**Kick-off: towed field station for a washing drone**

Facade and solar-park cleaning crews want to tow a heavy washing drone to site, launch it, recharge it and drive on. We need the whole product: trailer, aircraft, power and stowage. Plan for 25 stations a year.

**Road**
- At most 4.1 m long, 2.0 m wide and 1.7 m high when closed.
- Unbraked, 750 kg gross at most. 50 mm ball at 430 mm, 25 to 75 kg on the ball, 13-pin socket.
- Lighting to UNECE R48, secondary coupling to R55.

**Washing**
- Water comes from the customer's ground pump: 200 bar, 15 L/min, hose end M22 x 1.5.
- The aircraft lifts 60 m of filled hose, 9 kg, for at least 6 minutes.
- The jet leaves at least 350 mm ahead of the rotors at every setting, from 10 degrees up to 25 degrees down.
- The operator gets a live picture that can be aimed.
- One failed motor must still allow a landing.

**Site**
- Two people run it. Nobody lifts more than 25 kg, and one person can open the station.
- Whatever the aircraft stands on carries 1,000 N.
- One full recharge of the flight batteries away from the mains, within an hour.
- 230 V outlets, 3,000 W.
- Lockable stowage for 25 kg of tools, and for 15 kg loads of hand controller, spare packs and a folded scout drone (200 x 410 x 154 mm).
- Everything works in rain and blown spray.

**Cost**
Aim for a works cost of 40,000 euros each, and at most 5,000 euros of tooling that serves only this product. Processes and suppliers are open.

# The design

**What the hose asks of the aircraft**

I start with the aircraft, because it sizes the trailer. I allow 34 kg for it, so with the hose it hovers at 43 kg, or 422 N. The jet adds little: 0.25 kg/s at 200 m/s pushes back with 50 N, which a tilt of about 7 degrees balances.

A failed motor must not bring it down, which rules out four single rotors. Eight 750 mm rotors in a flat ring need a circle of 980 mm radius, so the aircraft would measure at least 2.56 m across, on eight folding arms. Four coaxial pairs on a 750 mm radius measure 1.81 m across the discs and need four arms. The lower rotors work in disturbed air and cost some flight time. I accept that.

Each rotor lifts 53 N. I estimate 3.1 N m at 2,950 rpm, still to be tested. The motor is a bought outrunner rated at 3.7 N m, with a 6.5 N m peak. If one stops, its partner must double its thrust: about 6.2 N m at 2,950 x √2 = 4,170 rpm, for seconds only and, on an estimate, too near the peak and the 4,200 rpm limit to count as met.

Two packs of 44.4 V and 16 Ah sit on the hub. At an estimated 200 A, 32 Ah x 0.85 / 200 A gives 8.2 minutes down to a 15 % reserve.

At peak thrust a pair pulls about 222 N, 521 mm beyond its root clamp: 116 N m. A 35 x 2 tube has a section modulus of 1,619 mm³, so it sees 71 MPa. The folds see 222 N x 400 mm = 89 N m; their lugs and pins have still to be calculated. Carbon laminate would be lighter, but 6061-T6 tube, with a proof strength of about 240 MPa, is strong enough and the hover stays inside the rated torque. The cost aim decides for aluminium.

**Getting 1.8 m of rotors out of a narrow box**

Could it take off from inside? Even a box at the full 2.0 m leaves under 95 mm beside each blade tip. A lifting table would clear the walls, but puts battery changes out of easy reach. So the arms and blades fold, the box is 1.4 m wide, and the aircraft rolls out of the rear on a platform.

Two three-member ball slides, 1,550 mm long and rated at 200 kg a pair, carry the platform. Fully out, 1,000 N on its end bar acts 2.37 m behind the wheels and would tip the trailer, because only about 33 kg at 2.65 m holds the ball end down. So two folding props stand under the rear of the box. Fully out, the rear discs pass the box at about 230 mm. A central rod turns a finger into a keeper at either end of the travel. The feet stand in printed saddles. The rear pair is 35 mm higher, on the deck, so the aircraft parks 4 degrees nose down.

The opening is 700 mm high over a floor 520 mm above the road, so a one-piece tailgate would strike the ground. I split it: the gate hangs 390 mm below its hinge with the upper leaf folded against it.

The lid hinges at the drawbar end. At 35 kg with its centre 1.24 m out it needs 426 N m; two 600 N struts on a 266 mm lever give 319. With 106 N m of strut friction, one person starts it with about 86 N at the rear edge, then pushes it up under the side rims, since the struts alone don't raise it. The friction also holds it part open. At full height a sprung locking tube round one rod tips under the cylinder's end, to keep wind from shutting the lid (up to what speed isn't worked out yet), and the pull cord ends about 2.1 m above the road.

**Folds and lance**

Each arm folds 135 degrees on two short pins, one through each cheek of a milled fork. They sit 12.5 mm off centre, so the loom runs through the middle and lies in open coils inside the tubes. Butting faces stop the open arm. A tapered screw wedges it against them, and a sprung plunger is the safety catch.

The lance pivots under the hub and puts the nozzle 1,464 mm from its pivot. At 30 degrees down the nozzle is 40 + 1,268 - 905 = 403 mm ahead of the discs; level, it is about 600 mm. Two sleeves at 45 mm radius, each with 750 N of spring force on two faces, hold the angle with about 27 N m at a friction of 0.2. The lance's own weight asks about 9 N m.

Water at 200 bar pushes the 12 mm plug out with 2.3 kN. A 6 mm ball lock pin takes that in double shear at 40 MPa. The 12 x 2 stainless pipe sees 52 MPa of hoop stress at its bore, and roughly 69 under its thread.

The camera is a bought three-axis gimbal on rubber dampers, hung from two folded V frames.

**Trailer and power**

A moulded body would need moulds beyond the tooling limit. Instead I weld a frame of 50 x 50 x 3 tube, galvanise it, and rivet on folded 2 mm aluminium sheet. The roof and gate are bonded foam sandwiches. Axle, wheels, coupling and lamps are bought.

For the drawbar I take three times the 75 kg ball load: 2.2 kN at 1,180 mm. The 60 x 60 x 4 tube alone sees about 174 MPa at the front cross member, below the 235 of S235, and two braces share it. Fatigue at the welds is left to check.

A bay behind a bulkhead holds a 2,560 Wh store and a 3,000 W inverter. At 90 % efficiency full output draws 3,000 / 0.9 / 51.2 = 65 A, too much for a 60 A circuit, so battery, fuse and leads are rated for 80 A. That gives 3,000 W down to 42 V. The packs hold 2 x 44.4 x 16 = 1,421 Wh. At 80 % efficiency a recharge draws 1,780 Wh, and at 2,400 W of output the charger needs at least 36 minutes to put the 1,421 Wh back. Residual-current breakers stand behind the inlet and before the outlets. Vents have hoods outside and draining baffles inside.

A steel cabinet takes tools. A locker facing the aisle takes the scout, controller and packs in drawers on hold-in slides. Each has a key that drops a bar into both its drawers.

**Making and assembling 25 a year**

Sheet parts are laser-cut and bent, frames sawn, and the fold joints, pods and lance carrier machined. Saddles, guides and clips are printed in PA12, because their curved seats would otherwise need machining or moulds. Only the canopy has a forming tool.

The chassis comes first, then running gear, floor and walls, lid, equipment bay, cabinets, slides, tailgate and platform. The locker's top goes on after the locker is screwed down, since those screws are driven from above. Arms are built complete with motors and then clamped between the hub plates. Battery and inverter come out through a 950 x 350 mm opening behind the front cover; the power board is reached through a window in the top plate; the packs come off with thumb screws.

**Check against the brief**

- Closed size: met, about 3.69 x 1.75 x 1.51 m.
- Gross mass: met on an estimate of 428 kg; the 322 kg left covers the load and any growth.
- Ball load: estimated at 33 kg with empty drawers, and about 27 with 25 kg of tools behind the wheels; to be tested on scales.
- Ball, height and plug: met. R48: missed. A trailer wider than 1.6 m must show white position lamps and reflectors at the front, at most 150 mm in from its sides. This one has only reflectors there, 875 - 625 = 250 mm in, and the box itself ends 175 mm in. Lamps with built-in reflectors must stand out beside it; their carriers and leads have still to be worked out, and the model doesn't have them. The rear lamps are 602 mm apart, where 600 are asked, and are drawn 351 mm above the road, where 350 are asked. But the tyres are drawn unloaded, and under the trailer's weight they give by more than that 1 mm. Lamps 60 mm tall instead of 90, with the same top edge, would hang at 441 - 60 = 381 mm; the model doesn't have them yet. R55: a steel loop is fitted; approval to be tested.
- Water at 200 bar and 15 L/min, M22 x 1.5: met on stress; leak test to come.
- Hose lift and 6 minutes: to be tested. Landing with one motor failed: to be tested, and a weak point, because the lone motor holds its peak torque only for seconds. Within them the flight controller is set to stop the motor on the opposite arm that turns against the failed one, so that six share the load at 3.1 x 8/6 = 4.1 N m each; that is 12 % over their rating, and a full descent on it has to be tested. Before that the maker must allow the overload, or the motors must grow.
- Jet 350 mm ahead: met, 403 mm at the worst setting. Angles: met from the hub, 15 up and 30 down; the 7 degree tilt leaves only 8 up from the horizon, so if the buyer means that, the slots must be longer.
- Live picture: met, with the gimbal and the controller's screen.
- Lifting: met, 17 kg each for two people. One-person opening: met.
- Support of 1,000 N: to be tested. It is half the slides' rating, but on the end bar it bends them about as much as the full rating spread along them, with the platform's weight on top. Stronger slides or a leg under the end bar must come first.
- Recharge within an hour: to be tested. 3,000 W at 230 V: met on the mains, and from the store in current, 80 A where 65 are asked, but it isn't shown that the vents carry off the inverter's 333 W of heat; such a battery may cost more than one for 60 A.
- Stowage: met in size and locks; the scout fits a locker drawer, 568 x 337 x 188 mm inside. The slides' ratings for 25 and 15 kg are needed from their maker.
- Rain and spray: to be tested.
- Cost: neither works cost nor tooling is costed; both need quotes. Aluminium instead of carbon, folded sheet instead of moulds, and bought running gear serve it.

Some trade-offs remain. The aircraft can't land on the platform; it lands on open ground and is lifted back. Past about 18 degrees down the nozzle hangs lower than the skids, so landing pushes the lance up against its friction. That stays open until it has a lifting drive or a sliding shoe. The store gives one recharge, not two. The tailgate's hinges brake 20 N m of its estimated 22, so a hand must ease it down; the 2 N m left over are about 5 N at its edge. Shutting it takes up to 42 N m. The locker must be locked before the platform rolls in.

Besides the other open points, two things hold up the release: the test of the descent on six motors, and the lamps, front and rear.

design.py (build123d, millimetres) builds the pieces and their assembly, and ends with product, the parts list, where each made piece names the folder of its shop programs. Part 1 of 8:

FILE: design.py
"""Drone field station: a box trailer with a lifting lid, a slide-out platform and a coaxial washing drone."""

import math
from collections import namedtuple
from functools import cache

from build123d import *


# ---- Box. x across, y from the rear face toward the drawbar, z from the top of the floor.
FLOOR_HEIGHT, BOX_HALF, BOX_LENGTH, WALL_HEIGHT = 520, 700, 2440, 700
WALL_T, WALL_LIP, PLY_T = 2, 16, 15
SLEEVES = {6: (6.4, 10, 10.2), 8: (8.4, 13, 13.5), 10: (10.5, 16, 16.5), 12: (13, 22, 22.5)}  # by bolt: bore, outside, hole
SPONGE_T, SPONGE_GAP = 3, 2  # soft closed-cell EPDM, squeezed by a third at 0.03 MPa
RIVET_D, RIVET_HOLE, SMALL_RIVET_D, SMALL_RIVET_HOLE, VENT_D = 4.8, 5, 4, 4.1, 10  # the large rivets' holes leave room for zinc and powder

# ---- Chassis
TUBE, TUBE_WALL, TUBE_R = 50, 3, 5
FRAME_HALF = BOX_HALF - WALL_T
RAIL_X, INNER_HALF = FRAME_HALF - TUBE / 2, FRAME_HALF - TUBE
FRAME_Z, FRAME_LOW = -PLY_T - TUBE / 2, -PLY_T - TUBE
REAR_Y, FRONT_Y, FLOOR_JOINT_Y = TUBE / 2, BOX_LENGTH - TUBE / 2, BOX_LENGTH / 2
POST_TOP, SILL_DEPTH, SILL_WALL, CLIP_X = 696, 25, 2, -68
RAIL_RIVET_Y, POST_RIVET_Z, FACE_RIVET_Z = (150, 550, 970, 1400, 1950, 2300), (60, 340, 620), (140, 480, 630)
WALL_RAIL, WALL_RAIL_RIVET_Y, POST_LEG, DRAINS = (15, 40, 2), range(-700, 701, 350), TUBE - 4, ((1760, -10), (2360, -10))  # rail: wide, high, wall
WALL_RAIL_X, WALL_RAIL_Z = FRAME_HALF - WALL_RAIL[0] / 2, POST_TOP - WALL_RAIL[1] / 2
FLOOR_SCREW_Y, BAY_SCREW_X = (110, 640, 1160, 1280, 1620), 560
DRAWBAR, DRAWBAR_WALL, DRAWBAR_R, DRAWBAR_END = 60, 4, 6, 3500
DRAWBAR_Z = FRAME_LOW - DRAWBAR / 2
BRACE, BRACE_ANGLE, BRACE_LENGTH, BRACE_MEETS_Y = 40, 42, 900, 3040
COUPLING_BOLT_Y, JOCKEY_Y, JOCKEY_PITCH, JOCKEY_D, JOCKEY_X, PLUG_Y, PLUG_PITCH = (3380, 3470), 3230, 90, 200, 85, 3130, 24
DRAWBAR_CLIPS, CLIP_REACH = [(9, 2750), (9, 3250)], 16  # the lamp leads run on top of the drawbar, and hang free from the last clip
AXLE_Y, AXLE_BOLT_X, AXLE_BOLT_PITCH, AXLE_PLATE_T, AXLE_TUBE = 1090, 620, 160, 6, 70
WHEEL_Y, WHEEL_X, TYRE_D, TYRE_W, RIM_D, STUD_CIRCLE = 970, 778, 546, 135, 330, 100  # 135/80 R13, four studs
WHEEL_Z = TYRE_D / 2 - FLOOR_HEIGHT
GUARD_R, GUARD_W, GUARD_LOW, GUARD_BOLTS = 365, 175, 140, ((-170, 290), (0, 335), (170, 290))
PROP_Y, PROP_PITCH, PROP_DROP, PROP_PAD_T = 330, 90, 35, 8
PROP_SEAT = FRAME_LOW - PROP_PAD_T
LAMP_BAR_T, LAMP_X, LAMP_Z, LAMP_PITCH, BUFFER_X, BUFFER_Z = 3, 401, -124, 152, 276, -198  # R48 wants the rear lamps 350 over the road and 600 apart
NUMBER_PLATE, NUMBER_Z, NUMBER_RIVET_X, PLATE_LAMP_Z, PLATE_LAMP_PITCH = (520, 110), -157, 200, -86, 56
TRIANGLE, TRIANGLE_AT, MARKER_Y, MARKER_X, MARKER_Z = 150, (565, -212), (300, 2150), 600, 10  # reflectors, UNECE R48
SAFETY_EYE_Y, SAFETY_EYE_DROP, SAFETY_EYE_T = 3310, 20, 8  # for the secondary coupling, UNECE R55

# ---- Hinges of lid and tailgate: axis along x, fixed on at y = KNUCKLE
KNUCKLE, HINGE_W, HINGE_LEAF, HINGE_T, HINGE_HOLE, BACKER_T = 6, 70, 34, 3, 22, 3

# ---- Tailgate, each board from its own hinge, as it stands shut
GATE_T, GATE_SKIN, GATE_GAP, GATE_HEIGHT = 20, 1.5, 2, 380  # each board is a bonded sandwich
GATE_CORE_T, LATCH_SPACER_D = GATE_T - 2 * GATE_SKIN, 26
GATE_AXIS = (0, -SILL_DEPTH - KNUCKLE, GATE_GAP)
LEAF_AXIS_Z = GATE_HEIGHT + 2 * GATE_GAP  # the upper leaf lies folded behind the gate
LEAF_HEIGHT = WALL_HEIGHT - LEAF_AXIS_Z - 2 * GATE_GAP
GATE_HALF, CAP_W, CAP_RIVET_X, CAP_RIVET_END = BOX_HALF - 2 * WALL_T, 100, 620, 40
GATE_HINGE_X, LEAF_HINGE_X = (-560, -205, 205, 560), (-450, 450)
MAGNET_X, MAGNET_Z, MAGNET_D, MAGNET_FLOOR, STRIKE_T = 400, 150, 32, 3, 2  # two of 50 N hold the folded leaf with 23 N m
GATE_SEAL, POST_SEAL, POST_SEAL_X = (12, 6), (8, 4), 691  # wide and thick; they shut to 4 and 3
LATCH_Z, LATCH_D, LATCH_HOLE, LATCH_SLOT, LOCK_NUT = 228, 20, 20.5, (11, 30), 3.5
POST_SLOT_Z = (GATE_GAP + LATCH_Z, GATE_GAP + LEAF_AXIS_Z + LATCH_Z)

# ---- Lid, from its hinge, as it lies shut
LID_T, LID_HALF, LID_LENGTH, LID_LOW, LID_TOP, LID_SKIRT, LID_TRIM = 1.5, 708, 2470, 4, 284, 20, 25
LID_AXIS = (0, BOX_LENGTH + WALL_T + KNUCKLE, WALL_HEIGHT + LID_LOW)
LID_OPEN, LID_HINGE_X = 41, (-600, 0, 600)
SKIN_T, CORE_T, LINER_T, LINER_GAP, CORE_INSET = 0.8, 20, 0.6, 1, 6  # the roof is a bonded sandwich
LID_FRONT = -KNUCKLE - LID_T
LID_REAR = LID_FRONT - LID_LENGTH
RIM_W, RIM_H = 25, 40
RIM_Z, RIM_INSIDE = LID_LOW + RIM_H / 2, LID_HALF - RIM_W
CORNER_CAP, CORNER_RIVET, CORNER_RIVET_Z, CORNER_COVER = 50, 28, (70, 235), (60, 14, 2)  # cover: long, deep, wall
RIM_RIVET_Y, LONG_TRIM_RIVETS, SHORT_TRIM_RIVETS = (-300, -950, -1600, -2250), (-940, 0, 940), (-330, 330)
SEAL_W, SEAL_H, FLAP_T, FLAP_H, KNOB_AT = 14, 11, 2, 54, (-2310, 58)  # the seal shuts to 8
SEAL_X = BOX_HALF - WALL_LIP + SEAL_W / 2 - 0.5  # the long seals alone lie on the walls' lips
CORD_X, CORD_D, CORD_LENGTH = 400, 12, 1160
HOOK_Y, HOOK_T, HOOK_REACH, HOOK_SWING, LOCK_D, LOCK_HOLE, LOCK_LEVER = -2110, 16, 110, 60, 19, 19.5, 90
HOOK_SQUARE = 6.6  # for the lock's square
STRUT_X, STRUT_FOOT, STRUT_HEAD = 669, (2275, 500), (-753, 196)  # (y, z) on the box and on the lid
STRUT_LENGTH, STRUT_EYE, STRUT_BODY, STRUT_ROD, LUG_X, LUG_T = 940, 10, 420, 520, 684, 8
LUG_FOOT, LUG_TIES = 360, ((-60, 32), (60, 32))  # its length on the rim, and the screws that tie its top to the lid's side
STRUT_LOCK_D, STRUT_LOCK_WALL, STRUT_LOCK_Z = 25, 1, 26  # the locking tube, and where it rocks on the rod
STRUT_LOCK_LENGTH = STRUT_LENGTH - STRUT_BODY - 24.5 - STRUT_LOCK_Z
STRUT_LOCK_TILT = math.degrees(math.atan((STRUT_LOCK_D / 2 - STRUT_LOCK_WALL - 5) / STRUT_LOCK_LENGTH))
STRUT_ARMS = Vector(STRUT_FOOT) - (LID_AXIS[1], LID_AXIS[2]), Vector(STRUT_HEAD)
STRUT_SPREAD = math.degrees(math.acos((sum(arm.length ** 2 for arm in STRUT_ARMS) - STRUT_LENGTH ** 2) / (2 * math.prod(arm.length for arm in STRUT_ARMS))))
STRUT_SHUT = (STRUT_ARMS[0] - STRUT_ARMS[1]).length
LID_MOST = STRUT_SPREAD - STRUT_ARMS[0].get_angle(STRUT_ARMS[1])  # the struts' full length is the lid's stop
BUSH_LENGTH, KEEPER_LENGTH, DOUBLER_T = LUG_X - STRUT_X + STRUT_EYE / 2, 33, 4
KEEPER_JOURNAL = HOOK_T + 4  # the hook lies between collar and washer, with room on both sides
KEEPER_PIN = (LID_AXIS[1] + HOOK_Y, LID_AXIS[2] + RIM_Z - HOOK_REACH)

# ---- Equipment bay
BULKHEAD_Y, SHELF_Z, SHELF_HALF, BULKHEAD_HALF = 1680, 875, 655, 682
MID_POST_Y = BULKHEAD_Y + WALL_T + TUBE / 2
WALL_RAIL_Y = (POST_LEG + MID_POST_Y - TUBE / 2) / 2
SHELF_DEPTH = BOX_LENGTH - TUBE - BULKHEAD_Y - WALL_T
SHELF_RIVET_X, SHELF_RIVET_Z, TOP_RAIL_RIVET_X = (-635, *range(-495, 496, 165), 635), SHELF_Z - 14, (-400, 0, 400)
TOP_RAIL_Z = WALL_HEIGHT - TUBE / 2
HATCH_AT, HATCH_SIZE, HATCH_RIM, RING_AT, RING_PITCH = (-540, 326), (200, 360), 20, (-326, 425), 40
HATCH_BAR_D, BAY_CLIP_AT = 14, (0, 480)  # a half-round bar over the hatch; one rivet holds a cable clip behind the bulkhead
PanelUnit = namedtuple("PanelUnit", "x z w h")
METER, BREAKERS, ISOLATOR = PanelUnit(227, 594, 70, 42), PanelUnit(363, 546, 54, 45), PanelUnit(456, 540, 90, 94)
OUTLETS = [PanelUnit(292, 600, 50, 50), PanelUnit(292, 544, 50, 50), PanelUnit(227, 544, 50, 50)]
PANEL_RIM, BUTTON_D, KEY_AT, STOP_AT, PILOT_AT = 8, 16, (151, 541), (525, 529), ((539, 575), (558, 529))
OUTLET_HOLE, OUTLET_WELL, BREAKER_H, BREAKER_EAR = 44, (39, 17.5), 85, 33  # CEE 7/3 sockets; DIN 43880 modules
BAY_SIDE_T, EARTH_WASHER_T = 1.5, 0.7
STORE_AT, STORE_SIZE = (-330, 2050), (440, 400, 150)
INVERTER_AT, INVERTER_SIZE = (300, 2050), (380, 280, 130)
CHARGER_Z, CHARGER_SIZE, CHARGER_GAP, CHARGE_SOCKETS = 330, (200, 300, 140), 3, (-55, 55)  # it hangs on the locker, display and sockets upward
CONTROLLER_AT, SHELF_CABLE_AT = (310, BULKHEAD_Y + 50), (310, BULKHEAD_Y + 200)
SCOUT_REACH, SCOUT_PIVOT, SCOUT_ARM_Z, SCOUT_MAST = 270, (62, 100), (88, 102), (-30, 70, 140)  # to its motors
SCOUT_FOLDS = {-1: 118, 1: 55}  # front and rear arms; folded, it is 200 x 410 x 154 and lies in a locker drawer
SCOUT_ROWS = (  # along its body: half width, underside, top
    (-140, 20, 86, 106), (-120, 36, 76, 123), (-70, 47, 56, 141), (0, 52, 38, 154), (70, 51, 38, 154), (115, 45, 52, 144), (135, 30, 74, 128))
SCOUT_MOTOR, SCOUT_BLADE, SCOUT_BLADE_AT, SCOUT_BLADE_SPREAD = (36, 124), 140, (9, 126), 2  # across and top; long; aside and up
INLET, EARTH_AT, EAR, BAY_CABLE_AT = PanelUnit(575, 300, 76, 76), (575, 180), 12, (458, 40)
INLET_BREAKER, BATTERY_SWITCH = PanelUnit(575, 440, 110, 110), PanelUnit(-575, 300, 76, 76)  # in the front wall
SHELF_EARTH_AT, COVER_EARTH_AT = (575, 790), (420, 340)
COVER_Z, COVER_SIZE, COVER_RIM = 230, (1000, 400), 25  # battery and inverter go in and out here
COVER_SCREW_COUNT, COVER_SPACER_D = (7, 4), 10  # along and up; a spacer at each screw sets the gasket's squeeze
HOOD_Z, HOOD_HALF, HOOD_RIVETS = (260, 620), 350, ((-300, 14), (0, 14), (300, 14))  # cool air in below, warm air out above
HOOD_OUT, HOOD_DEPTH, BAFFLE_DEPTH, VENT_ROWS, VENT_W = 30, 170, 100, (-90, -70, -50, -30), 8  # air rises under the hood, and again in the baffle
BAFFLE_Z = [z + VENT_ROWS[0] - VENT_W / 2 for z in HOOD_Z]  # its floor drains out through the lowest slots
CLINCH = {3: (4.2, 6.3, 1.5), 4: (5.4, 7.9, 2), 5: (6.4, 8.7, 2)}  # by thread: hole, outside, height

# ---- Cabinets, each from the middle of its open end on the floor
CABINET_X, CABINET_Y, CABINET_HALF, CABINET_DEPTH, CABINET_HEIGHT = 458, 55, 186, 600, 525
CABINET_T, CABINET_LIP, CABINET_BAND = 1.5, 28, 54
CABINET_FIX_X, CABINET_FOOT_X, CABINET_SCREW_Y, CABINET_RIVET_Y = CABINET_HALF - 17, CABINET_HALF + 16, (70, 530), (40, 300, 560)
TOP_HOLE_X, TOP_HOLE_END = range(-135, 136, 30), 18  # a row of holes along each end of the top
DRAWER_PITCH, DRAWER_TRAVEL, DRAWER_LENGTH, DRAWER_SIDE, DRAWER_GAP = 107, 400, 560, 84, 3
DRAWER_Z = [415 - k * DRAWER_PITCH for k in range(2)]  # of their grips and slides
DEEP_FRONT, DEEP_SIDE = 3 * DRAWER_PITCH, 190  # the lower drawer
GRIP_PITCH, CABINET_LOCK, CAM_LOCK_LENGTH = 190, (160, 492), 16
TONGUE_D, TONGUE_T, TONGUE_THROW, LOCK_BAR_T, GUIDE_Z, GUIDE_H, GUIDE_SCREW_Y, GUIDE_SCREW_Z = 32, 6, 7, 4, 23, 30, 10, (7, 23)
LOCK_BAR_X = CABINET_HALF - CABINET_T - 0.3 - LOCK_BAR_T  # the slides' rails pass inside it
Slide = namedtuple("Slide", "length deep heights holes")
DRAWER_SLIDE = Slide(550, 12.7, (45, 38.8), (275 - GRIP_PITCH / 2, 275 + GRIP_PITCH / 2))
DRAWER_SLIDE_Y = (CABINET_DEPTH - DRAWER_SLIDE.length) / 2
DRAWER_HALF = CABINET_HALF - CABINET_T - DRAWER_SLIDE.deep
LOCKER_HALF, LOCKER_DEPTH, LOCKER_GAP, LOCKER_FOOT = CABINET_DEPTH / 2, 2 * CABINET_HALF, 4, 85  # it opens to the aisle
LOCKER_Y = CABINET_Y + CABINET_DEPTH + LOCKER_GAP + LOCKER_HALF
LOCKER_FIX_X, LOCKER_SCREW_X, LOCKER_FIX_Y, LOCKER_EARTH_Z = LOCKER_HALF - 17, LOCKER_HALF - LOCKER_FOOT + 11, (50, LOCKER_DEPTH - 50), 90
LOCKER_SLIDE, LOCKER_TRAVEL, LOCKER_DRAWER = Slide(300, 12.7, (45, 38.8), (60, 240)), 230, (340, 190)  # long and deep; for controller, scout and spare packs
LOCKER_Z = [DRAWER_Z[0] - DRAWER_PITCH / 2 - 2 * k * DRAWER_PITCH for k in range(2)]
LOCKER_DRAWER_HALF = LOCKER_HALF - CABINET_T - LOCKER_SLIDE.deep
LOCKER_SHIFT = LOCKER_HALF - CABINET_HALF  # the cabinet's lock, as far from the locker's side, bolts its drawers for the road
LOCKER_LOCK, LOCKER_LEVELS = (CABINET_LOCK[0] + LOCKER_SHIFT, CABINET_LOCK[1]), [z + (LOCKER_DRAWER[1] - DRAWER_SIDE) / 2 for z in LOCKER_Z]  # levels of its guides and fingers
STOW_X, STOW_Z, STOW_CLIP_Y, STOW_CUP_Y, STOW_SCREW = -600, 22, (760, 1400), 1622, 23  # the lance's place on the floor for the road
HOLDER_AT, HOLDER_T, HOLDER_WINDOW, HOLDER_WALL = 200, 20, (124, 16), 8  # blade holders, from the motor's axis
STRAP_ROLL = (24, 60, 25)  # rolled up: bore, outside, wide; for the road they tie the drone's feet to the skid bars

PLATFORM_X, PLATFORM_END, PLATFORM_T, RAIL_TOP, RAIL_LOW = -240, -1222, 3, 142, 83
PLATFORM_SLIDE = Slide(1550, 19, (76, 69, 45), (60, 535, 1015, 1490))  # fully out, the rotors pass the box at 230 or more
SLIDE_Y, SLIDE_Z = 125, 98.5  # the slides lie under the rails' flanges
RUN_IN = SLIDE_Y - PLATFORM_END
RUN_OUT = RUN_IN - PLATFORM_SLIDE.length
WEB_X, FLANGE_X, BASE_T, BASE_H, BASE_BOLT_X = 168, 225, 4, 132, 215
BASE_X, BASE_LENGTH, BASE_BOLT_PITCH = WEB_X + PLATFORM_SLIDE.deep, SLIDE_Y + PLATFORM_SLIDE.length, 778
BASE_BOLT_Y = [REAR_Y + k * BASE_BOLT_PITCH for k in range(3)]
CROSS_Y = (*BASE_BOLT_Y, FLOOR_JOINT_Y, MID_POST_Y, FRONT_Y)
BAR_WALL, CROSS_TUBE = 2, (18, 2)
BAR_W, BAR_H, BAR_HALF, BAR_BOLT_X, END_BAR_Y, BAR_PITCH = 40, 20, 366, 203, -1200, 500
MID_BAR_Y = END_BAR_Y + BAR_PITCH
RUNNER, DECK_T, DECK_END, DECK_BOLT_Y = 32, 3, 110, (-484, -170, 70)
DECK_Y, DECK_TOP = MID_BAR_Y - BAR_W / 2, RAIL_TOP + RUNNER + DECK_T
CROSS_TUBE_AT, TIE_Y, LOCK_ROD_D, LOCK_ROD_Z = (-860, 126), 233, 8, 103
FINGER_T, FINGER_REACH, HANDLE_PITCH, HANDLE_Z = 10, 48, 150, 124
HANDLE_BLOCK, BUMPER, BUMPER_X = 55, (50, 20, 6), -130  # the handle's thick right end; a bumper on the end plate
FINGER_Y = TIE_Y + PLATFORM_T + 4  # the rod is located at the end plate alone, so the frame's length is free
COLLAR_D, COLLAR_T, LOCK_STOPS, ROD_GUIDE_SCREW = 16, 8, ((-30, -13.8), (13.8, 30)), 10  # stops: from the rod, in part
RAIL_HOLE_Y = -930
KEEPER_Y = [FINGER_Y + FINGER_T / 2 + shift for shift in (RUN_OUT, RUN_IN)]
KEEPER_SPAN, KEEPER_SCREWS = (-32, 82), ((22, -20), (22, 25), (22, 70))
SADDLE_FLOOR, SADDLE_H, SADDLE_BOLTS = 5, 10, (27, 45)  # its bolts lie inboard of the foot
SLIDE_SLOT = 4  # all but the first screw of a slide sit in slots

# ---- Drone hub, from its middle; the lance points to -y
HUB_HALF, HUB_CORNER, HUB_GAP, PLATE_T = 195, 62, 22, 2.5
PLATE_Z = HUB_GAP + PLATE_T
ROOT_R, ROOT_SIZE, ROOT_BOLT, ROOT_BORE, ROOT_SLIT, ROOT_SCREW_Z = 200, 58, 23, 35.05, 1.5, 16
LEAD_IN, SEALANT_GAP, LOOM_SEAL_T = 0.5, 0.1, 10
SKIRT_X, SKIRT_PEG_X, SKIRT_PEG_D, CATCH_Z, CATCH_GAP, CATCH_HOLE = 193, 186, 8, 50, 0.25, 4.2
SKIRT_WALL, SKIRT_DEPTH, SKIRT_FLANGE_T, GASKET_T, CANOPY_T = 3.5, 13, 4, 2, 2
CANOPY_Z = PLATE_Z + SPONGE_GAP  # a hand presses it on to its gasket with 85 N
CANOPY_ROWS = ((CANOPY_Z, HUB_HALF, HUB_CORNER), (98, 191, 61), (145, 132, 35))  # height, half width, corner
BOARD_HALF, BOARD_HOLE, BOARD_T, STANDOFF = 70, 64, 3.4, 12
PACK, PACK_X, TRAY_T, PACK_SCREW_Y, LEAD_HOLE = (130, 190, 78), 68, 1.5, 111, (22, -142)
PILOT_UNIT_AT, RADIO_AT, GNSS_AT, ARMING_AT, VIDEO_HOLE = (0, 125), (-125, 0), (0, 125), (125, 0), (66, -98)
GNSS_Z, MAST_Y, MAST_SCREW_X, TRAY_SCREW = 108, 138, 12, (115, 108)  # the receiver stands over the packs, at the end away from their leads
GNSS_HOLE, ARM_PLUG_Y, SIGNAL_PLUG_X, VIDEO_PLUG_X, CORE_D, SIGNAL_D = (52, 152), (14, 38), 46, 42, 5.5, 2.5
CORE_AT, SIGNAL_AT, LOOM_COIL = 2.9, 6.9, 7  # from the arm's axis
STUB_QUARTERS, ARM_QUARTERS, COIL_RUN_IN = 2, 12, 2.5  # the loom's coils, in quarter turns
ARM_PLUG_X, ARM_PLUG_PITCH, ARM_PLUG_LENGTH, RADIO_PLUG_AT = 57, 10.9, 25, (26, 35)  # XT90, from its pins
LEAD_PAD_AT, LEAD_PAD_PITCH, LEAD_PAD_HOLE, AERIAL_AT = (25, -48), 22, 7, (-150, 55)
PACK_PAD_T, PACK_PAD_GAP = 3, 2  # the foam is squeezed by a third

# ---- Arms, from the middle of the fold, x outward
FOLD_R, ARM_LENGTH, ARM_D, ARM_WALL, ARM_ANGLES = 350, 400, 35, 2, (-135, -45, 45, 135)
FOLD_MOST, FOLDED = 135, (0, 0, 0, 36)
FOLD_HALF, FOLD_SIDE, FOLD_H, SLEEVE_D, SLEEVE_END, SOCKET_FLOOR, SLEEVE_RIVET = 23, 20.5, 22, 40, 80, 42, 62
FOLD_BLEND, BLEND_R = ((SLEEVE_D / 2, 50), (32, 26)), 8  # the cone from sleeve to block, as radius and place
FOLD_PIN, FOLD_PIN_D, CHEEK_Z, LUG_Z, LOOM_HOLE = (0, -12.5), 8, 15, (8.4, 14.4), 22
FOLD_LOCK_R, FOLD_LOCK_ANGLE, LUG_NOSE, FORK_GAP = 22, 48, 29.5, 34  # from the pin
FORK_WALL, FORK_CORNER, GUARD_POST = 3, 5.5, 5  # the wall shuts the outer side, and a guard the inner
PLUNGER_PIN, PLUNGER_HOLE, PLUNGER_THREAD, GLUE_GAP = 5, 5.3, 7, 0.1
CHEEK_R, FOLD_STOP_Y, SLEEVE_CHAMFER = 22.5, 13, 1  # the cheeks touch the tongue only beyond FOLD_STOP_Y, in part
FOLD_CLAMP_R, FOLD_CLAMP_ANGLE, FOLD_BOSS, FOLD_KNOB, KNOB_GAP = 25, 54, (16, 4), (18, 5), 1.5  # from the pin; across and high
TAPER_D, TAPER_ANGLE, TAPER_DEPTH, TAPER_OFFSET = 8.4, 15, 4.4, 0.4  # the offset is the wedge's stroke
FOLD_SCREW_TURNS, FOLD_SCREW_OFF = 5, 11  # turns that free the arm, and that take the screw out
FOLD_SEAT_D, FOLD_SEAT_H, FOLD_SEAT_VENT = 12, 5, 7  # the taper's tip passes into the vent
PIVOT_THREAD, PIVOT_HEAD, PIVOT_SOCKET, BUSH_FLANGE, BUSH_SEAT = 10, (13, 1.2), (4, 4), (15, 1), 0.5  # M10 x 1, in part
BUSH_SEAT_D = BUSH_FLANGE[0] + 2  # clears the rolled flange of an ISO 3547 bush
POD_D, POD_H, POD_SPIGOT, POD_SHOULDER, POD_BORE, POD_FLAT, POD_BOSS = 100, 28, 96, 19, 88, 36, (-12, 21)
POD_SOCKET, POD_SET_SCREW, POD_SCREW_Z, POD_SCREW_ANGLES, POD_SCREW_DEPTH, POD_LAMP_Z = -18, -30, 23.5, (-60, 60, 180), 9, 9.5
POD_COLLAR, POD_SEAL_AT, ARM_DRAIN_AT, ARM_DRAIN_D = (38, 100), 55, 60, 3  # across and reach
POD_DRAIN, BASE_DRAIN_D = (3, 1.5), 2.5  # a notch in the pod's lower end, wide and deep, and the hole in the base outside it

# ---- Motors and rotors, z from the arm's axis
BASE_D, BASE_TOP, BASE_FLOOR, BASE_RECESS, STATOR_Z, STATOR_D, STATOR_H = 102, 34, 3.5, 78, 42, 80, 25
COOLING_SLOTS, COOLING_W, COOLING_R, COOLING_FLOOR, PHASE_HOLE, PHASE_SEAL_D, PHASE_D = 30, 5, 44, 29.5, 26, 12, 4.5
MOTOR_FOOT_D, MOTOR_PILOT_D, MOTOR_CIRCLE, SHAFT_D = 38, 20, 30, 12  # four M4 hold the motor
BELL_D, BELL_BORE, BELL_LOW, BELL_CEILING, BELL_TOP = 92, 81, 35.5, 73, 80
BELL_VENT_R, BELL_VENT_D, HUB_SCREW, BOSS_D, BOSS_TOP = 33, 10, 19, 20, 86
ROTOR_D, BLADE_PIVOT, BLADE_EYE, BLADE_NECK, BLADE_ROOT_T, WASHER_T = 750, 28, 13, 11, 12, 1.6
BLADE_SLEEVE_D, BLADE_COLLAR_D, BLADE_COLLAR_T, BLADE_SPRING_GAP = 10, 19, 2, 0.8
HUB_FLANGE, HUB_FLOOR, HUB_POST, STRAP_T = 4, 8, 12, 3
BLADE_Z = BELL_TOP + HUB_FLOOR + BLADE_COLLAR_T + BLADE_ROOT_T / 2
STRAP_Z = BLADE_Z + BLADE_ROOT_T / 2 + BLADE_SPRING_GAP
BLADE_SWING, BLADE_STOWED, BLADE_ASIDE = 108, 89, 7  # the upper pairs are turned clear of the canopy, and stay inside the lid's rim
BLADE_ROWS = (  # along the blade: leading edge, trailing edge, twist, thickness, drop
    (14, 9, -9, 0, 9, 0), (28, 11, -13, 8, 10, 0), (48, 15, -27, 18, 8, 0), (75, 19, -46, 19, 7, 0), (105, 21, -51, 16, 6, 0),
    (140, 20, -45, 14, 5, 0), (195, 17, -34, 11, 4, 0), (260, 13, -24, 9, 3.2, 0), (315, 9, -18, 7, 2.6, 0),
    (336, 7, -17, 7, 2.6, 1), (ROTOR_D / 2 - BLADE_PIVOT, -3, -17, 7, 2.6, 13))
PARKED = ((56, 154), (62, 138), (134, 52), (57, 100))
BLADE_LAG = {"front left upper": (-16, 9), "front right upper": (-9, 9)}

# ---- Landing gear, each leg from the underside of its flange
LEG_AT = ROOT_R / math.sqrt(2)
LEG_D, LEG_WALL, LEG_SPLAY, LEG_FLANGE_T, LEG_SLEEVE, LEG_BOLT, LEG_CLIPS, TEE_RIVET = 30, 1.5, 21, 8, 122, 108, (280, 335), 34
SOCKET_D, SOCKET_NECK_D, SOCKET_GROOVE, SOCKET_COLLAR_END = 40, 35, (44, 56), 94  # two collars, with a groove between them
CROSS_BAR, CROSS_BAR_WALL, CROSS_BAR_Z, CROSS_BAR_HALF, CROSS_BAR_BOLT = 20, 1.5, -272, 205, 180  # between the rear legs
HOSE_HOOK_AT, HOSE_HOOK_R = 486, 44  # along the leg
GUSSET_T, GUSSET_FOOT, GUSSET_NECK, GUSSET_RISE, GUSSET_FLANGE, GUSSET_BOLT_X, GUSSET_SCREW = 2, 70, 28, 55, 26, 55, (16, 168)
SKID_Z, SKID_D, SKID_HALF, FOOT_D, FOOT_LENGTH, FOOT_SEAT = -550, 25, 300, 40, 85, -268
LEG_TOP = -PLATE_Z - LEG_FLANGE_T
LEG_REACH = (LEG_TOP - SKID_Z) / math.cos(math.radians(LEG_SPLAY))
SKID_X = LEG_AT + LEG_REACH * math.sin(math.radians(LEG_SPLAY))
LEG_ENDS = (10, LEG_REACH - 15)
FOOT_WAIST, WAIST_W = 33, 5.4
NOSE_DOWN = math.degrees(math.atan((RUNNER + DECK_T) / BAR_PITCH))  # the rear feet stand on the raised deck
FOOT_SEATS = (FOOT_SEAT, FOOT_SEAT + BAR_PITCH / math.cos(math.radians(NOSE_DOWN)))

# ---- Lance, measured forward from its pivot
LANCE_AXIS, LANCE_UP, LANCE_DOWN, CHEEK_T, CHEEK_HALF, CHEEK_SCREW = (0, -40, -110), 15, 30, 3, 65, (36, 45)
CARRIER_SPAN, CARRIER_HALF, CARRIER_H, LANCE_CLAMP, PORT = (-45, 60), 20, 18.5, 45, -26
PITCH_SLEEVE_D, PITCH_WASHER_T, PITCH_SPRING, PITCH_SPRING_GAP = 10, 1, (0.8, 1.35), 1.9  # two disc springs, thick and high, press with 750 N
LANCE_LOCK, LOCK_PIN_D, LOCK_PIN_LENGTH = (25, 8.5), 6, 57  # the pin takes the water's 2.3 kN in double shear
LANCE_D, LANCE_WALL, LANCE_SLEEVE_D, PIPE_D, PIPE_WALL, NOSE_D, WATER_D = 22, 1.5, 25, 12, 2, 12, 7
PLUG_SPAN, PLUG_SHOULDER, PLUG_SEAL = (-13, 90), 5, -7
LANCE_TUBE, LANCE_SLEEVE, PIPE, COUPLING = (62, 960), (900, 1253), (38, 1422), (1412, 1452)
G_QUARTER, G_QUARTER_PITCH, STUD_LENGTH, PIPE_THREAD, PIPE_SEAL_T = 13.16, 1.337, 12, 13, 1  # G1/4 port; the pipe ends in M12 x 1
COUPLER_FLATS, COUPLER_HEX, COUPLER_D, COUPLER_SLEEVE, COUPLER_TRAVEL = 19, 10, 16.5, (13.5, 39), 3.5
QUICK_PLUG_D, QUICK_PLUG_LENGTH, QUICK_SEAL_Z, NOZZLE_D, NOZZLE_LENGTH = 11.8, 21, 23, 26, 12  # 1/4 inch quick plug, in part
BondedSeal = namedtuple("BondedSeal", "bore web outside t lip")
PORT_SEAL = BondedSeal(13.74, 16.2, 20.57, 2.03, 0.3)

# ---- Gimbal camera
GIMBAL_AT, HANGER_HALF, HANGER_WEB, HANGER_T, HANGER_STRUT, SPIDER_T = (54, -135, -208), (17, 39), 27, 3, 10, 2  # half wide at foot and top
HANGER_SCREW, HANGER_SCREW_Y = (8, 28), 12  # at foot and top
DAMPER_AT, DAMPER_H, PAN_Z, TILT_Z, PANNED = (50, 38), 16, -46, -119, 20
GIMBAL_MOTOR_D, ROLL_Y, TILT_X, ROLL_MOST = 34, 58, -40, 30  # where the roll and tilt motors part, in part
CAMERA_ROWS = ((-50, 22, 40, 31, -31), (-30, 22, 38, 35, -31), (34, 17, 27, 29, -22))  # along it: half width of top and shoulder, top, underside

X, Y, Z = Vector(1, 0, 0), Vector(0, 1, 0), Vector(0, 0, 1)
SIDES = (-1, 1)
CUT = Mode.SUBTRACT


# ======== Features ========
def across(axis, at=0):
    """The sketch plane across an axis. Its coordinates are (y, z) for X, (x, z) for Y and (x, y) for Z."""
    return {"X": Plane.YZ.offset(at), "Y": Plane.XZ.offset(-at), "Z": Plane.XY.offset(at)}[axis]


def push(sketch, axis, span, mode=Mode.ADD):
    extrude(sketch, amount=span[1] - span[0], dir={"X": X, "Y": Y, "Z": Z}[axis], mode=mode)


def both(half):
    return -half, half


def polar(r, degrees):
    return r * math.cos(math.radians(degrees)), r * math.sin(math.radians(degrees))


def facing(point, out):
    """A place whose z points out of the work."""
    return Plane(point, z_dir=out).location


def block(xs, ys, zs, mode=Mode.ADD):
    with Locations((min(xs), min(ys), min(zs))):
        Box(abs(xs[1] - xs[0]), abs(ys[1] - ys[0]), abs(zs[1] - zs[0]), align=Align.MIN, mode=mode)


def prism(axis, corners, span, radius=0, mode=Mode.ADD):
    """An outline pushed along an axis. A corner's third number is its own radius."""
    with BuildSketch(across(axis, span[0])) as outline:
        Polygon(*[c[:2] for c in corners], align=None)
        for c in corners:
            if r := c[2] if len(c) > 2 else radius:
                fillet(outline.vertices().sort_by_distance((*c[:2], 0))[0], r)
    push(outline.sketch, axis, span, mode)


def pad(axis, us, vs, span, radius=0, mode=Mode.ADD):
    prism(axis, [(us[0], vs[0]), (us[1], vs[0]), (us[1], vs[1]), (us[0], vs[1])], span, radius, mode)


def slot(axis, a, b, width, span, mode=Mode.ADD):
    with BuildSketch(across(axis, span[0])) as outline:
        SlotCenterPoint(((a[0] + b[0]) / 2, (a[1] + b[1]) / 2), b, width)
    push(outline.sketch, axis, span, mode)


def rounds(axis, centres, d, span, mode=Mode.ADD):
    with BuildSketch(across(axis, span[0])) as circles:
        with Locations(*centres):
            Circle(d / 2)
    push(circles.sketch, axis, span, mode)


def holes(axis, centres, d, span):
    rounds(axis, centres, d, span, CUT)


def radial_holes(angles, z, d, radii):
    with Locations(*[facing((*polar(radii[0], a), z), (*polar(1, a), 0)) for a in angles]):
        Cylinder(d / 2, radii[1] - radii[0], align=(Align.CENTER, Align.CENTER, Align.MIN), mode=CUT)


def lead_in(x, way, d):
    """A chamfer at the mouth of a bore along x that opens toward way."""
    with Locations(facing((x, 0, 0), -way * X)):
        Cone(d / 2 + LEAD_IN, d / 2, LEAD_IN, align=(Align.CENTER, Align.CENTER, Align.MIN), mode=CUT)


def hexagon(flats, span):
    with BuildSketch(across("Z", span[0])) as outline:
        RegularPolygon(flats / 2, 6, major_radius=False)
    push(outline.sketch, "Z", span)


def turned(profile, mode=Mode.ADD):
    """A profile of (radius, z) revolved about z."""
    with BuildSketch(Plane.XZ) as half:
        Polygon(*[p[:2] for p in profile], align=None)
        for p in profile:
            if len(p) > 2:
                fillet(half.vertices().sort_by_distance((*p[:2], 0))[0], p[2])
    revolve(half.sketch, Axis.Z, mode=mode)


def bent(axis, line, t, span):
    """Sheet of thickness t on the left of a line with square corners, bent at an inside radius of t."""
    ways = [(Vector(*b) - Vector(*a)).normalized() for a, b in zip(line, line[1:])]
    near, far = [], []
    for point, come, go in zip(line, ways[:1] + ways, ways + ways[-1:]):
        turn = round(come.cross(go).Z)
        other = Vector(*point) + Z.cross(come + go if turn else go) * t
        near.append((*point, {1: 2 * t, -1: t, 0: 0}[turn]))
        far.append((other.X, other.Y, {1: t, -1: 2 * t, 0: 0}[turn]))
    prism(axis, near + far[::-1], span)


def box_tube(axis, w, h, wall, span, radius=0):
    pad(axis, both(w / 2), both(h / 2), span, radius)
    pad(axis, both(w / 2 - wall), both(h / 2 - wall), span, max(radius - wall, 0), CUT)


def sleeved_holes(axis, centres, bolt, clear, half, way):
    """Bolt holes through a box tube. The wall toward way is opened for a sleeve that takes the bolt's squeeze."""
    holes(axis, centres, clear, both(half))
    holes(axis, centres, SLEEVES[bolt][2], sorted((0, way * half)))


def round_tube(d, wall, span, axis="Z"):
    rounds(axis, [(0, 0)], d, span)
    holes(axis, [(0, 0)], d - 2 * wall, span)


def octagon(half, corner):
    return [p for k in range(4) for p in turn_points([(half, corner - half), (half, half - corner)], 90 * k)]


def turn_points(points, degrees):
    return [tuple(Vector(*p).rotate(Axis.Z, degrees))[:2] for p in points]


def grid(us, vs):
    return [(u, v) for u in us for v in vs]


def hinge_rivets(xs, z):
    return [(x + side * HINGE_HOLE, z) for x in xs for side in SIDES]


def unit_screws(unit):
    return [(unit.x + side * (unit.w / 2 - 4), unit.z + side * (unit.h / 2 - 4)) for side in SIDES]


def ear_bolts(at, size):
    return grid([at[0] + s * (size[0] / 2 + EAR) for s in SIDES], [at[1] + s * size[1] / 3 for s in SIDES])


HATCH_SCREWS = grid(both((HATCH_SIZE[0] - HATCH_RIM) / 2), both((HATCH_SIZE[1] - HATCH_RIM) / 2))
COVER_ROWS = [[(size - COVER_RIM) * (k / (count - 1) - 0.5) for k in range(count)] for size, count in zip(COVER_SIZE, COVER_SCREW_COUNT)]
COVER_SCREWS = [(x, COVER_Z + z) for x, z in grid(*COVER_ROWS) if x not in COVER_ROWS[0][1:-1] or z not in COVER_ROWS[1][1:-1]]
FOLD_LOCK, FOLDED_LOCK = [tuple(Vector(FOLD_PIN) + polar(FOLD_LOCK_R, FOLD_LOCK_ANGLE + fold))[:2] for fold in (0, FOLD_MOST)]
FOLD_CLAMP = tuple(Vector(FOLD_PIN) + polar(FOLD_CLAMP_R, FOLD_CLAMP_ANGLE))[:2]
FOLD_SEAT = tuple(Vector(FOLD_CLAMP) + polar(TAPER_OFFSET, FOLD_CLAMP_ANGLE - 90))[:2]  # set back, so that the taper bears on the side that opens the arm
BASE_BOLTS = grid([PLATFORM_X + s * BASE_BOLT_X for s in SIDES], BASE_BOLT_Y)
FLOOR_SCREWS = grid(both(RAIL_X), FLOOR_SCREW_Y) + grid(both(BAY_SCREW_X), (MID_POST_Y, FRONT_Y))
CABINET_SCREWS = grid([CABINET_X + s * CABINET_FOOT_X for s in SIDES], [CABINET_Y + y for y in CABINET_SCREW_Y])
LOCKER_SCREWS = grid([CABINET_X - CABINET_HALF + y for y in LOCKER_FIX_Y], [LOCKER_Y + x for x in both(LOCKER_SCREW_X)])
STOW_SCREWS = grid([STOW_X + x for x in both(STOW_SCREW)], (*STOW_CLIP_Y, STOW_CUP_Y))
FLOOR_PILOTS = CABINET_SCREWS + [(PLATFORM_X + x, at + y) for at in KEEPER_Y for x, y in KEEPER_SCREWS] + LOCKER_SCREWS + STOW_SCREWS
CHARGER_BOLTS = ear_bolts((LOCKER_DEPTH / 2, CHARGER_Z), CHARGER_SIZE)
BAY_BOLTS = ear_bolts(STORE_AT, STORE_SIZE) + ear_bolts(INVERTER_AT, INVERTER_SIZE)
WALL_RIVETS = grid((REAR_Y, MID_POST_Y, FRONT_Y), POST_RIVET_Z) + grid(RAIL_RIVET_Y, [FRAME_Z])
WALL_RAIL_RIVETS, BAY_SIDE_RIVETS = grid([WALL_RAIL_Y + y for y in WALL_RAIL_RIVET_Y], [WALL_RAIL_Z]), grid((MID_POST_Y, FRONT_Y), POST_RIVET_Z)
GUARD_HOLES = [(WHEEL_Y + y, WHEEL_Z + z) for y, z in GUARD_BOLTS]
PANEL_UNITS, WALL_UNITS = [METER, ISOLATOR, *OUTLETS], [INLET, INLET_BREAKER, BATTERY_SWITCH]
PANEL_SCREWS, WALL_SCREWS = [[p for unit in units for p in unit_screws(unit)] for units in (PANEL_UNITS, WALL_UNITS)]
BREAKER_SCREWS = [(BREAKERS.x + x, BREAKERS.z) for x in both(BREAKER_EAR)]
LAMP_SCREWS = [(s * LAMP_X + x, LAMP_Z) for s in SIDES for x in both(LAMP_PITCH / 2)] + grid(both(PLATE_LAMP_PITCH / 2), [PLATE_LAMP_Z])
GATE_MAGNETS, LEAF_STRIKES = grid(both(MAGNET_X), [MAGNET_Z]), grid(both(MAGNET_X), [LEAF_AXIS_Z - MAGNET_Z])
GATE_RIVETS, LEAF_RIVETS = hinge_rivets(GATE_HINGE_X, HINGE_HOLE) + hinge_rivets(LEAF_HINGE_X, LEAF_AXIS_Z - HINGE_HOLE), hinge_rivets(LEAF_HINGE_X, HINGE_HOLE)
LATCH_HOLES = grid(both(RAIL_X), [LATCH_Z])

GUIDE_SCREWS, LOCKER_GUIDE_SCREWS = [[(GUIDE_SCREW_Y, z + GUIDE_Z + up) for z in levels for up in GUIDE_SCREW_Z] for levels in (DRAWER_Z, LOCKER_LEVELS)]
LOCK_STOP_HOLES = [(x, LOCK_ROD_Z + z) for x, z in LOCK_STOPS]
TRAY_SCREWS, MAST_SCREWS = grid(both(TRAY_SCREW[0]), both(TRAY_SCREW[1])), grid(both(MAST_SCREW_X), [MAST_Y])
PHASES = [polar(2.9, 120 * k) for k in range(3)]
ROOT_BOLTS = grid(both(ROOT_BOLT), both(ROOT_BOLT))
HUB_BOLTS = [p for a in ARM_ANGLES for p in turn_points([(ROOT_R + x, y) for x, y in ROOT_BOLTS], a)]
SKIRT_PEGS = [polar(SKIRT_PEG_X, 90 * k) for k in range(4)]
PACK_SCREWS = grid(both(PACK_X), both(PACK_SCREW_Y))
CHEEK_SCREWS = grid(both(CHEEK_SCREW[0]), [LANCE_AXIS[1] + y for y in both(CHEEK_SCREW[1])])
GUSSET_SCREWS = grid(both(GUSSET_SCREW[0]), GUSSET_SCREW[1:])
HANGER_SCREWS, HANGER_TOP_SCREWS = [grid(both(x), both(HANGER_SCREW_Y)) for x in HANGER_SCREW]
DAMPERS = grid(both(DAMPER_AT[0]), both(DAMPER_AT[1]))
BOARD_HOLES = grid(both(BOARD_HOLE), both(BOARD_HOLE))
LEAD_PADS = grid([side * LEAD_PAD_AT[0] + x for side in SIDES for x in both(LEAD_PAD_PITCH / 2)], LEAD_PAD_AT[1:])  # minus outside and plus inside, for each pack
SADDLE_BOLTS_X = [s * (SKID_X - d) for s in SIDES for d in SADDLE_BOLTS]


# The holes for the panels' rivets are drilled after welding, with the panels as templates.
def make_side_rail():
    with BuildPart() as rail:
        box_tube("Y", TUBE, TUBE, TUBE_WALL, (0, BOX_LENGTH), TUBE_R)
        holes("X", grid(RAIL_RIVET_Y, [0]), RIVET_HOLE, both(TUBE))
        holes("Z", grid([0], FLOOR_SCREW_Y), 6, (0, TUBE))
        holes("Z", [(0, PROP_Y + y) for y in both(PROP_PITCH / 2)], VENT_D, (-TUBE, 0))
    return rail.part


def cross_tube():
    box_tube("X", TUBE, TUBE, TUBE_WALL, both(INNER_HALF), TUBE_R)
    holes("Z", grid(both(INNER_HALF - 25), [0]), VENT_D, (-TUBE, 0))


def make_cross_member():
    with BuildPart() as member:
        cross_tube()
        sleeved_holes("Z", [(PLATFORM_X + x, 0) for x in both(BASE_BOLT_X)], 8, 9, TUBE, 1)
        holes("Z", grid(both(BAY_SCREW_X), [0]), 6, (0, TUBE))
        holes("Z", [(CLIP_X, 0)], RIVET_HOLE, (-TUBE, 0))
    return member.part


def make_top_rail():
    with BuildPart() as rail:
        cross_tube()
        holes("Y", hinge_rivets(LID_HINGE_X, LID_AXIS[2] - HINGE_HOLE - TOP_RAIL_Z), RIVET_HOLE, (0, TUBE))
        holes("Y", grid(TOP_RAIL_RIVET_X, [0]), RIVET_HOLE, (-TUBE, 0))
        holes("Z", [(EARTH_AT[0], 0)], 6, (-TUBE, 0))
    return rail.part


def make_wall_rail():
    """It backs the top edge of a side wall from post to post."""
    half = WALL_RAIL_Y - POST_LEG
    with BuildPart() as rail:
        box_tube("Y", *WALL_RAIL, both(half), 3)
        holes("X", grid(WALL_RAIL_RIVET_Y, [0]), RIVET_HOLE, (0, TUBE))
        holes("Z", grid([0], both(half - 25)), 6, (-TUBE, 0))
    return rail.part


def make_post():
    with BuildPart() as post:
        box_tube("Z", TUBE, TUBE, TUBE_WALL, (-PLY_T, POST_TOP), TUBE_R)
        holes("X", grid([0], POST_RIVET_Z), RIVET_HOLE, both(TUBE))
        holes("X", [(0, 10)], VENT_D, both(TUBE))
        holes("Y", grid([0], FACE_RIVET_Z), RIVET_HOLE, (-TUBE, 0))
    return post.part


def make_post_cap():
    """It carries the lid's seal over the post, inside the wall's lip"""
    with BuildPart() as cap:
        pad("Z", (0, BOX_HALF - WALL_LIP - INNER_HALF - 1), both(TUBE / 2), (0, WALL_HEIGHT - POST_TOP), 2)
    return cap.part


def make_rear_post():
    """A channel, open toward the drawbar."""
    half, run = TUBE / 2, (LATCH_SLOT[1] - LATCH_SLOT[0]) / 2
    with BuildPart() as post:
        bent("Z", [(-half, POST_LEG - half), (-half, -half), (half, -half), (half, POST_LEG - half)], TUBE_WALL, (-PLY_T, POST_TOP))
        holes("X", grid([0], POST_RIVET_Z), RIVET_HOLE, both(TUBE))
        for z in POST_SLOT_Z:
            slot("Y", (0, z - run), (0, z + run), LATCH_SLOT[0], (-TUBE, 0), CUT)
    return post.part


def make_sill():
    with BuildPart() as sill:
        box_tube("X", SILL_DEPTH, TUBE, SILL_WALL, both(FRAME_HALF), 3)
        holes("Y", hinge_rivets(GATE_HINGE_X, TUBE / 2 + GATE_GAP - HINGE_HOLE), RIVET_HOLE, (-TUBE, 0))
    return sill.part


def make_drawbar():
    with BuildPart() as bar:
        box_tube("Y", DRAWBAR, DRAWBAR, DRAWBAR_WALL, (MID_POST_Y - TUBE / 2, DRAWBAR_END), DRAWBAR_R)
        sleeved_holes("Z", grid([0], COUPLING_BOLT_Y), 12, 13, DRAWBAR, 1)
        sleeved_holes("X", [(JOCKEY_Y + y, 0) for y in both(JOCKEY_PITCH / 2)], 10, 11, DRAWBAR, 1)
        holes("X", [(PLUG_Y + y, 0) for y in both(PLUG_PITCH / 2)], RIVET_HOLE, (-DRAWBAR, 0))
        holes("Z", DRAWBAR_CLIPS, RIVET_HOLE, (0, DRAWBAR))
    return bar.part


def make_brace():
    with BuildPart() as brace:
        box_tube("X", BRACE, BRACE, TUBE_WALL, (-BRACE, BRACE_LENGTH), TUBE_R)
        split(bisect_by=Plane((0, 0, 0), z_dir=(*polar(1, 90 - BRACE_ANGLE), 0)))
        holes("Z", [(60, 0)], VENT_D, both(BRACE))
    return brace.part


def make_axle_plate():
    with BuildPart() as plate:
        pad("Z", (-25, FRAME_HALF - AXLE_BOLT_X - 10), both(AXLE_BOLT_PITCH / 2 + 25), (-AXLE_PLATE_T, 0), 8)
        holes("Z", grid([0], both(AXLE_BOLT_PITCH / 2)), 11, (-AXLE_PLATE_T, 0))
    return plate.part


def make_prop_pad():
    with BuildPart() as plate:
        pad("Z", both(22), both(PROP_PITCH / 2 + 14), (0, PROP_PAD_T), 4)
        holes("Z", grid([0], both(PROP_PITCH / 2)), 6, (0, PROP_PAD_T))
    return plate.part


def make_strut_plate():
    post = BOX_LENGTH - TUBE - STRUT_FOOT[0]
    with BuildPart() as plate:
        prism("X", [(-22, -22, 15), (post, -70), (post, 35), (-22, 22, 15)], both(LUG_T / 2))
        holes("X", [(0, 0)], 6, both(LUG_T))
    return plate.part


def make_safety_eye():
    with BuildPart() as eye:
        prism("X", [(-32, 0), (-20, -2 * SAFETY_EYE_DROP, 16), (20, -2 * SAFETY_EYE_DROP, 16), (32, 0)], both(SAFETY_EYE_T / 2))
        holes("X", [(0, -SAFETY_EYE_DROP)], 16, both(SAFETY_EYE_T))
    return eye.part


def make_lamp_bar():
    with BuildPart() as bar:
        bent("X", [(0, FRAME_Z), (0, BUFFER_Z - 22), (30, BUFFER_Z - 22)], LAMP_BAR_T, both(INNER_HALF - 8))
        holes("Y", LAMP_SCREWS, 5.5, (0, LAMP_BAR_T))
        holes("Y", grid(both(NUMBER_RIVET_X), [NUMBER_Z]), RIVET_HOLE, (0, LAMP_BAR_T))
        holes("Y", grid(both(BUFFER_X), [BUFFER_Z]), 6.6, (0, LAMP_BAR_T))
        holes("Y", grid(both(LAMP_X), [LAMP_Z]) + [(0, PLATE_LAMP_Z)], 14, (0, LAMP_BAR_T))
    return bar.part


HUB_FACE_X = WHEEL_X + 25  # rim offset 25
STUDS, STUD_PITCH, STUD_HOLE = [polar(STUD_CIRCLE / 2, 45 + 90 * k) for k in range(4)], 1.5, 13
NUT_SEAT_Z, WHEEL_NUT_FLATS, WHEEL_NUT_H = 0.5, 19, 16
NUT_CONE = (WHEEL_NUT_FLATS - STUD_HOLE) / 2 / math.tan(math.radians(30))  # the height of the 60 degree seat


def make_axle():
    low = -AXLE_TUBE - 45
    wheel = (WHEEL_Y - AXLE_Y, WHEEL_Z - FRAME_LOW + AXLE_PLATE_T)
    with BuildPart() as axle:
        pad("X", both(AXLE_TUBE / 2), (low, low + AXLE_TUBE), both(AXLE_BOLT_X + 45), 10)
        for side in SIDES:
            def xs(a, b):
                return sorted((side * a, side * b))
            block(xs(AXLE_BOLT_X - 22, AXLE_BOLT_X + 30), both(AXLE_BOLT_PITCH / 2 + 20), (-6, 0))
            prism("X", [(-70, -6), (-45, low - 6), (45, low - 6), (70, -6)], xs(AXLE_BOLT_X + 24, AXLE_BOLT_X + 30))
            rounds("X", [(0, low + AXLE_TUBE / 2)], 40, xs(AXLE_BOLT_X, AXLE_BOLT_X + 60))
            slot("X", (0, low + AXLE_TUBE / 2), wheel, 56, xs(AXLE_BOLT_X + 50, AXLE_BOLT_X + 80))  # trailing arm
            rounds("X", [wheel], 45, xs(AXLE_BOLT_X + 80, HUB_FACE_X - 60))
            rounds("X", [wheel], 30, xs(HUB_FACE_X - 60, HUB_FACE_X + 20))
            rounds("X", [wheel], 42, xs(HUB_FACE_X + 20, HUB_FACE_X + 30))
        holes("Z", grid(both(AXLE_BOLT_X), both(AXLE_BOLT_PITCH / 2)), 11, (-6, 0))
    return axle.part


def make_wheel_hub():
    with BuildPart() as hub:
        turned([(15.05, -59.9), (35, -59.9), (35, -10), (66, -10), (66, 0), (28.4, 0), (28.4, 19.9), (15.05, 19.9)])
        rounds("Z", STUDS, 12, (0, 24))
    return hub.part


def make_rim():
    r, near, far = RIM_D / 2, 32, -82
    with BuildPart() as rim:
        turned([(28.5, 0), (72, 0), (100, 14), (r - 19, -6), (r - 19, -40), (r - 3, -52), (r - 3, far - 3), (r + 15, far - 3), (r + 15, far), (r, far),
                (r, -50), (r - 16, -38), (r - 16, -4), (r, 8), (r, near), (r + 15, near), (r + 15, near + 3), (r - 3, near + 3), (r - 3, 10),
                (r - 18, -1), (100, 18), (71, 4), (28.5, 4)])
        holes("Z", STUDS, STUD_HOLE, (0, 4))
        with Locations(*[(x, y, NUT_SEAT_Z) for x, y in STUDS]):
            Cone(STUD_HOLE / 2, WHEEL_NUT_FLATS / 2, NUT_CONE, align=(Align.CENTER, Align.CENTER, Align.MIN), mode=CUT)
        holes("Z", [polar(122, 45 * k) for k in range(8)], 26, (-10, 25))
    return rim.part


def make_wheel_nut():
    with BuildPart() as nut:
        turned([(0, 0), (STUD_HOLE / 2, 0), (WHEEL_NUT_FLATS / 2, NUT_CONE), (0, NUT_CONE)])
        hexagon(WHEEL_NUT_FLATS, (NUT_CONE, WHEEL_NUT_H))
        holes("Z", [(0, 0)], 12, (0, WHEEL_NUT_H))
    return nut.part


def make_tyre():
    r, top, mid, half = RIM_D / 2, TYRE_D / 2, WHEEL_X - HUB_FACE_X, TYRE_W / 2
    side = [(r, 45), (r, 57), (r + 17, 57), (r + 52, half, 30), (top, half - 10, 18)]
    lining = [(top - 14, half - 22, 10), (r + 52, half - 10, 22), (r + 20, 46)]
    with BuildPart() as tyre:
        turned([(p[0], mid + s * p[1], *p[2:]) for s, run in ((1, side), (-1, side[::-1]), (-1, lining[::-1]), (1, lining)) for p in run])
        for z in (-30, 0, 30):
            turned([(top - 6, mid + z - 4), (top + 1, mid + z - 4), (top + 1, mid + z + 4), (top - 6, mid + z + 4)], CUT)
    return tyre.part


def make_mudguard():
    with BuildPart() as guard:
        turned([(GUARD_R - 80, 0), (GUARD_R, 0), (GUARD_R, GUARD_W, 25), (GUARD_R - 40, GUARD_W), (GUARD_R - 40, GUARD_W - 3),
                (GUARD_R - 3, GUARD_W - 3, 22), (GUARD_R - 3, 3), (GUARD_R - 80, 3)])
        split(bisect_by=Plane((0, GUARD_LOW, 0), z_dir=Y))
        holes("Z", GUARD_BOLTS, 6.6, (0, 3))
    return guard.part
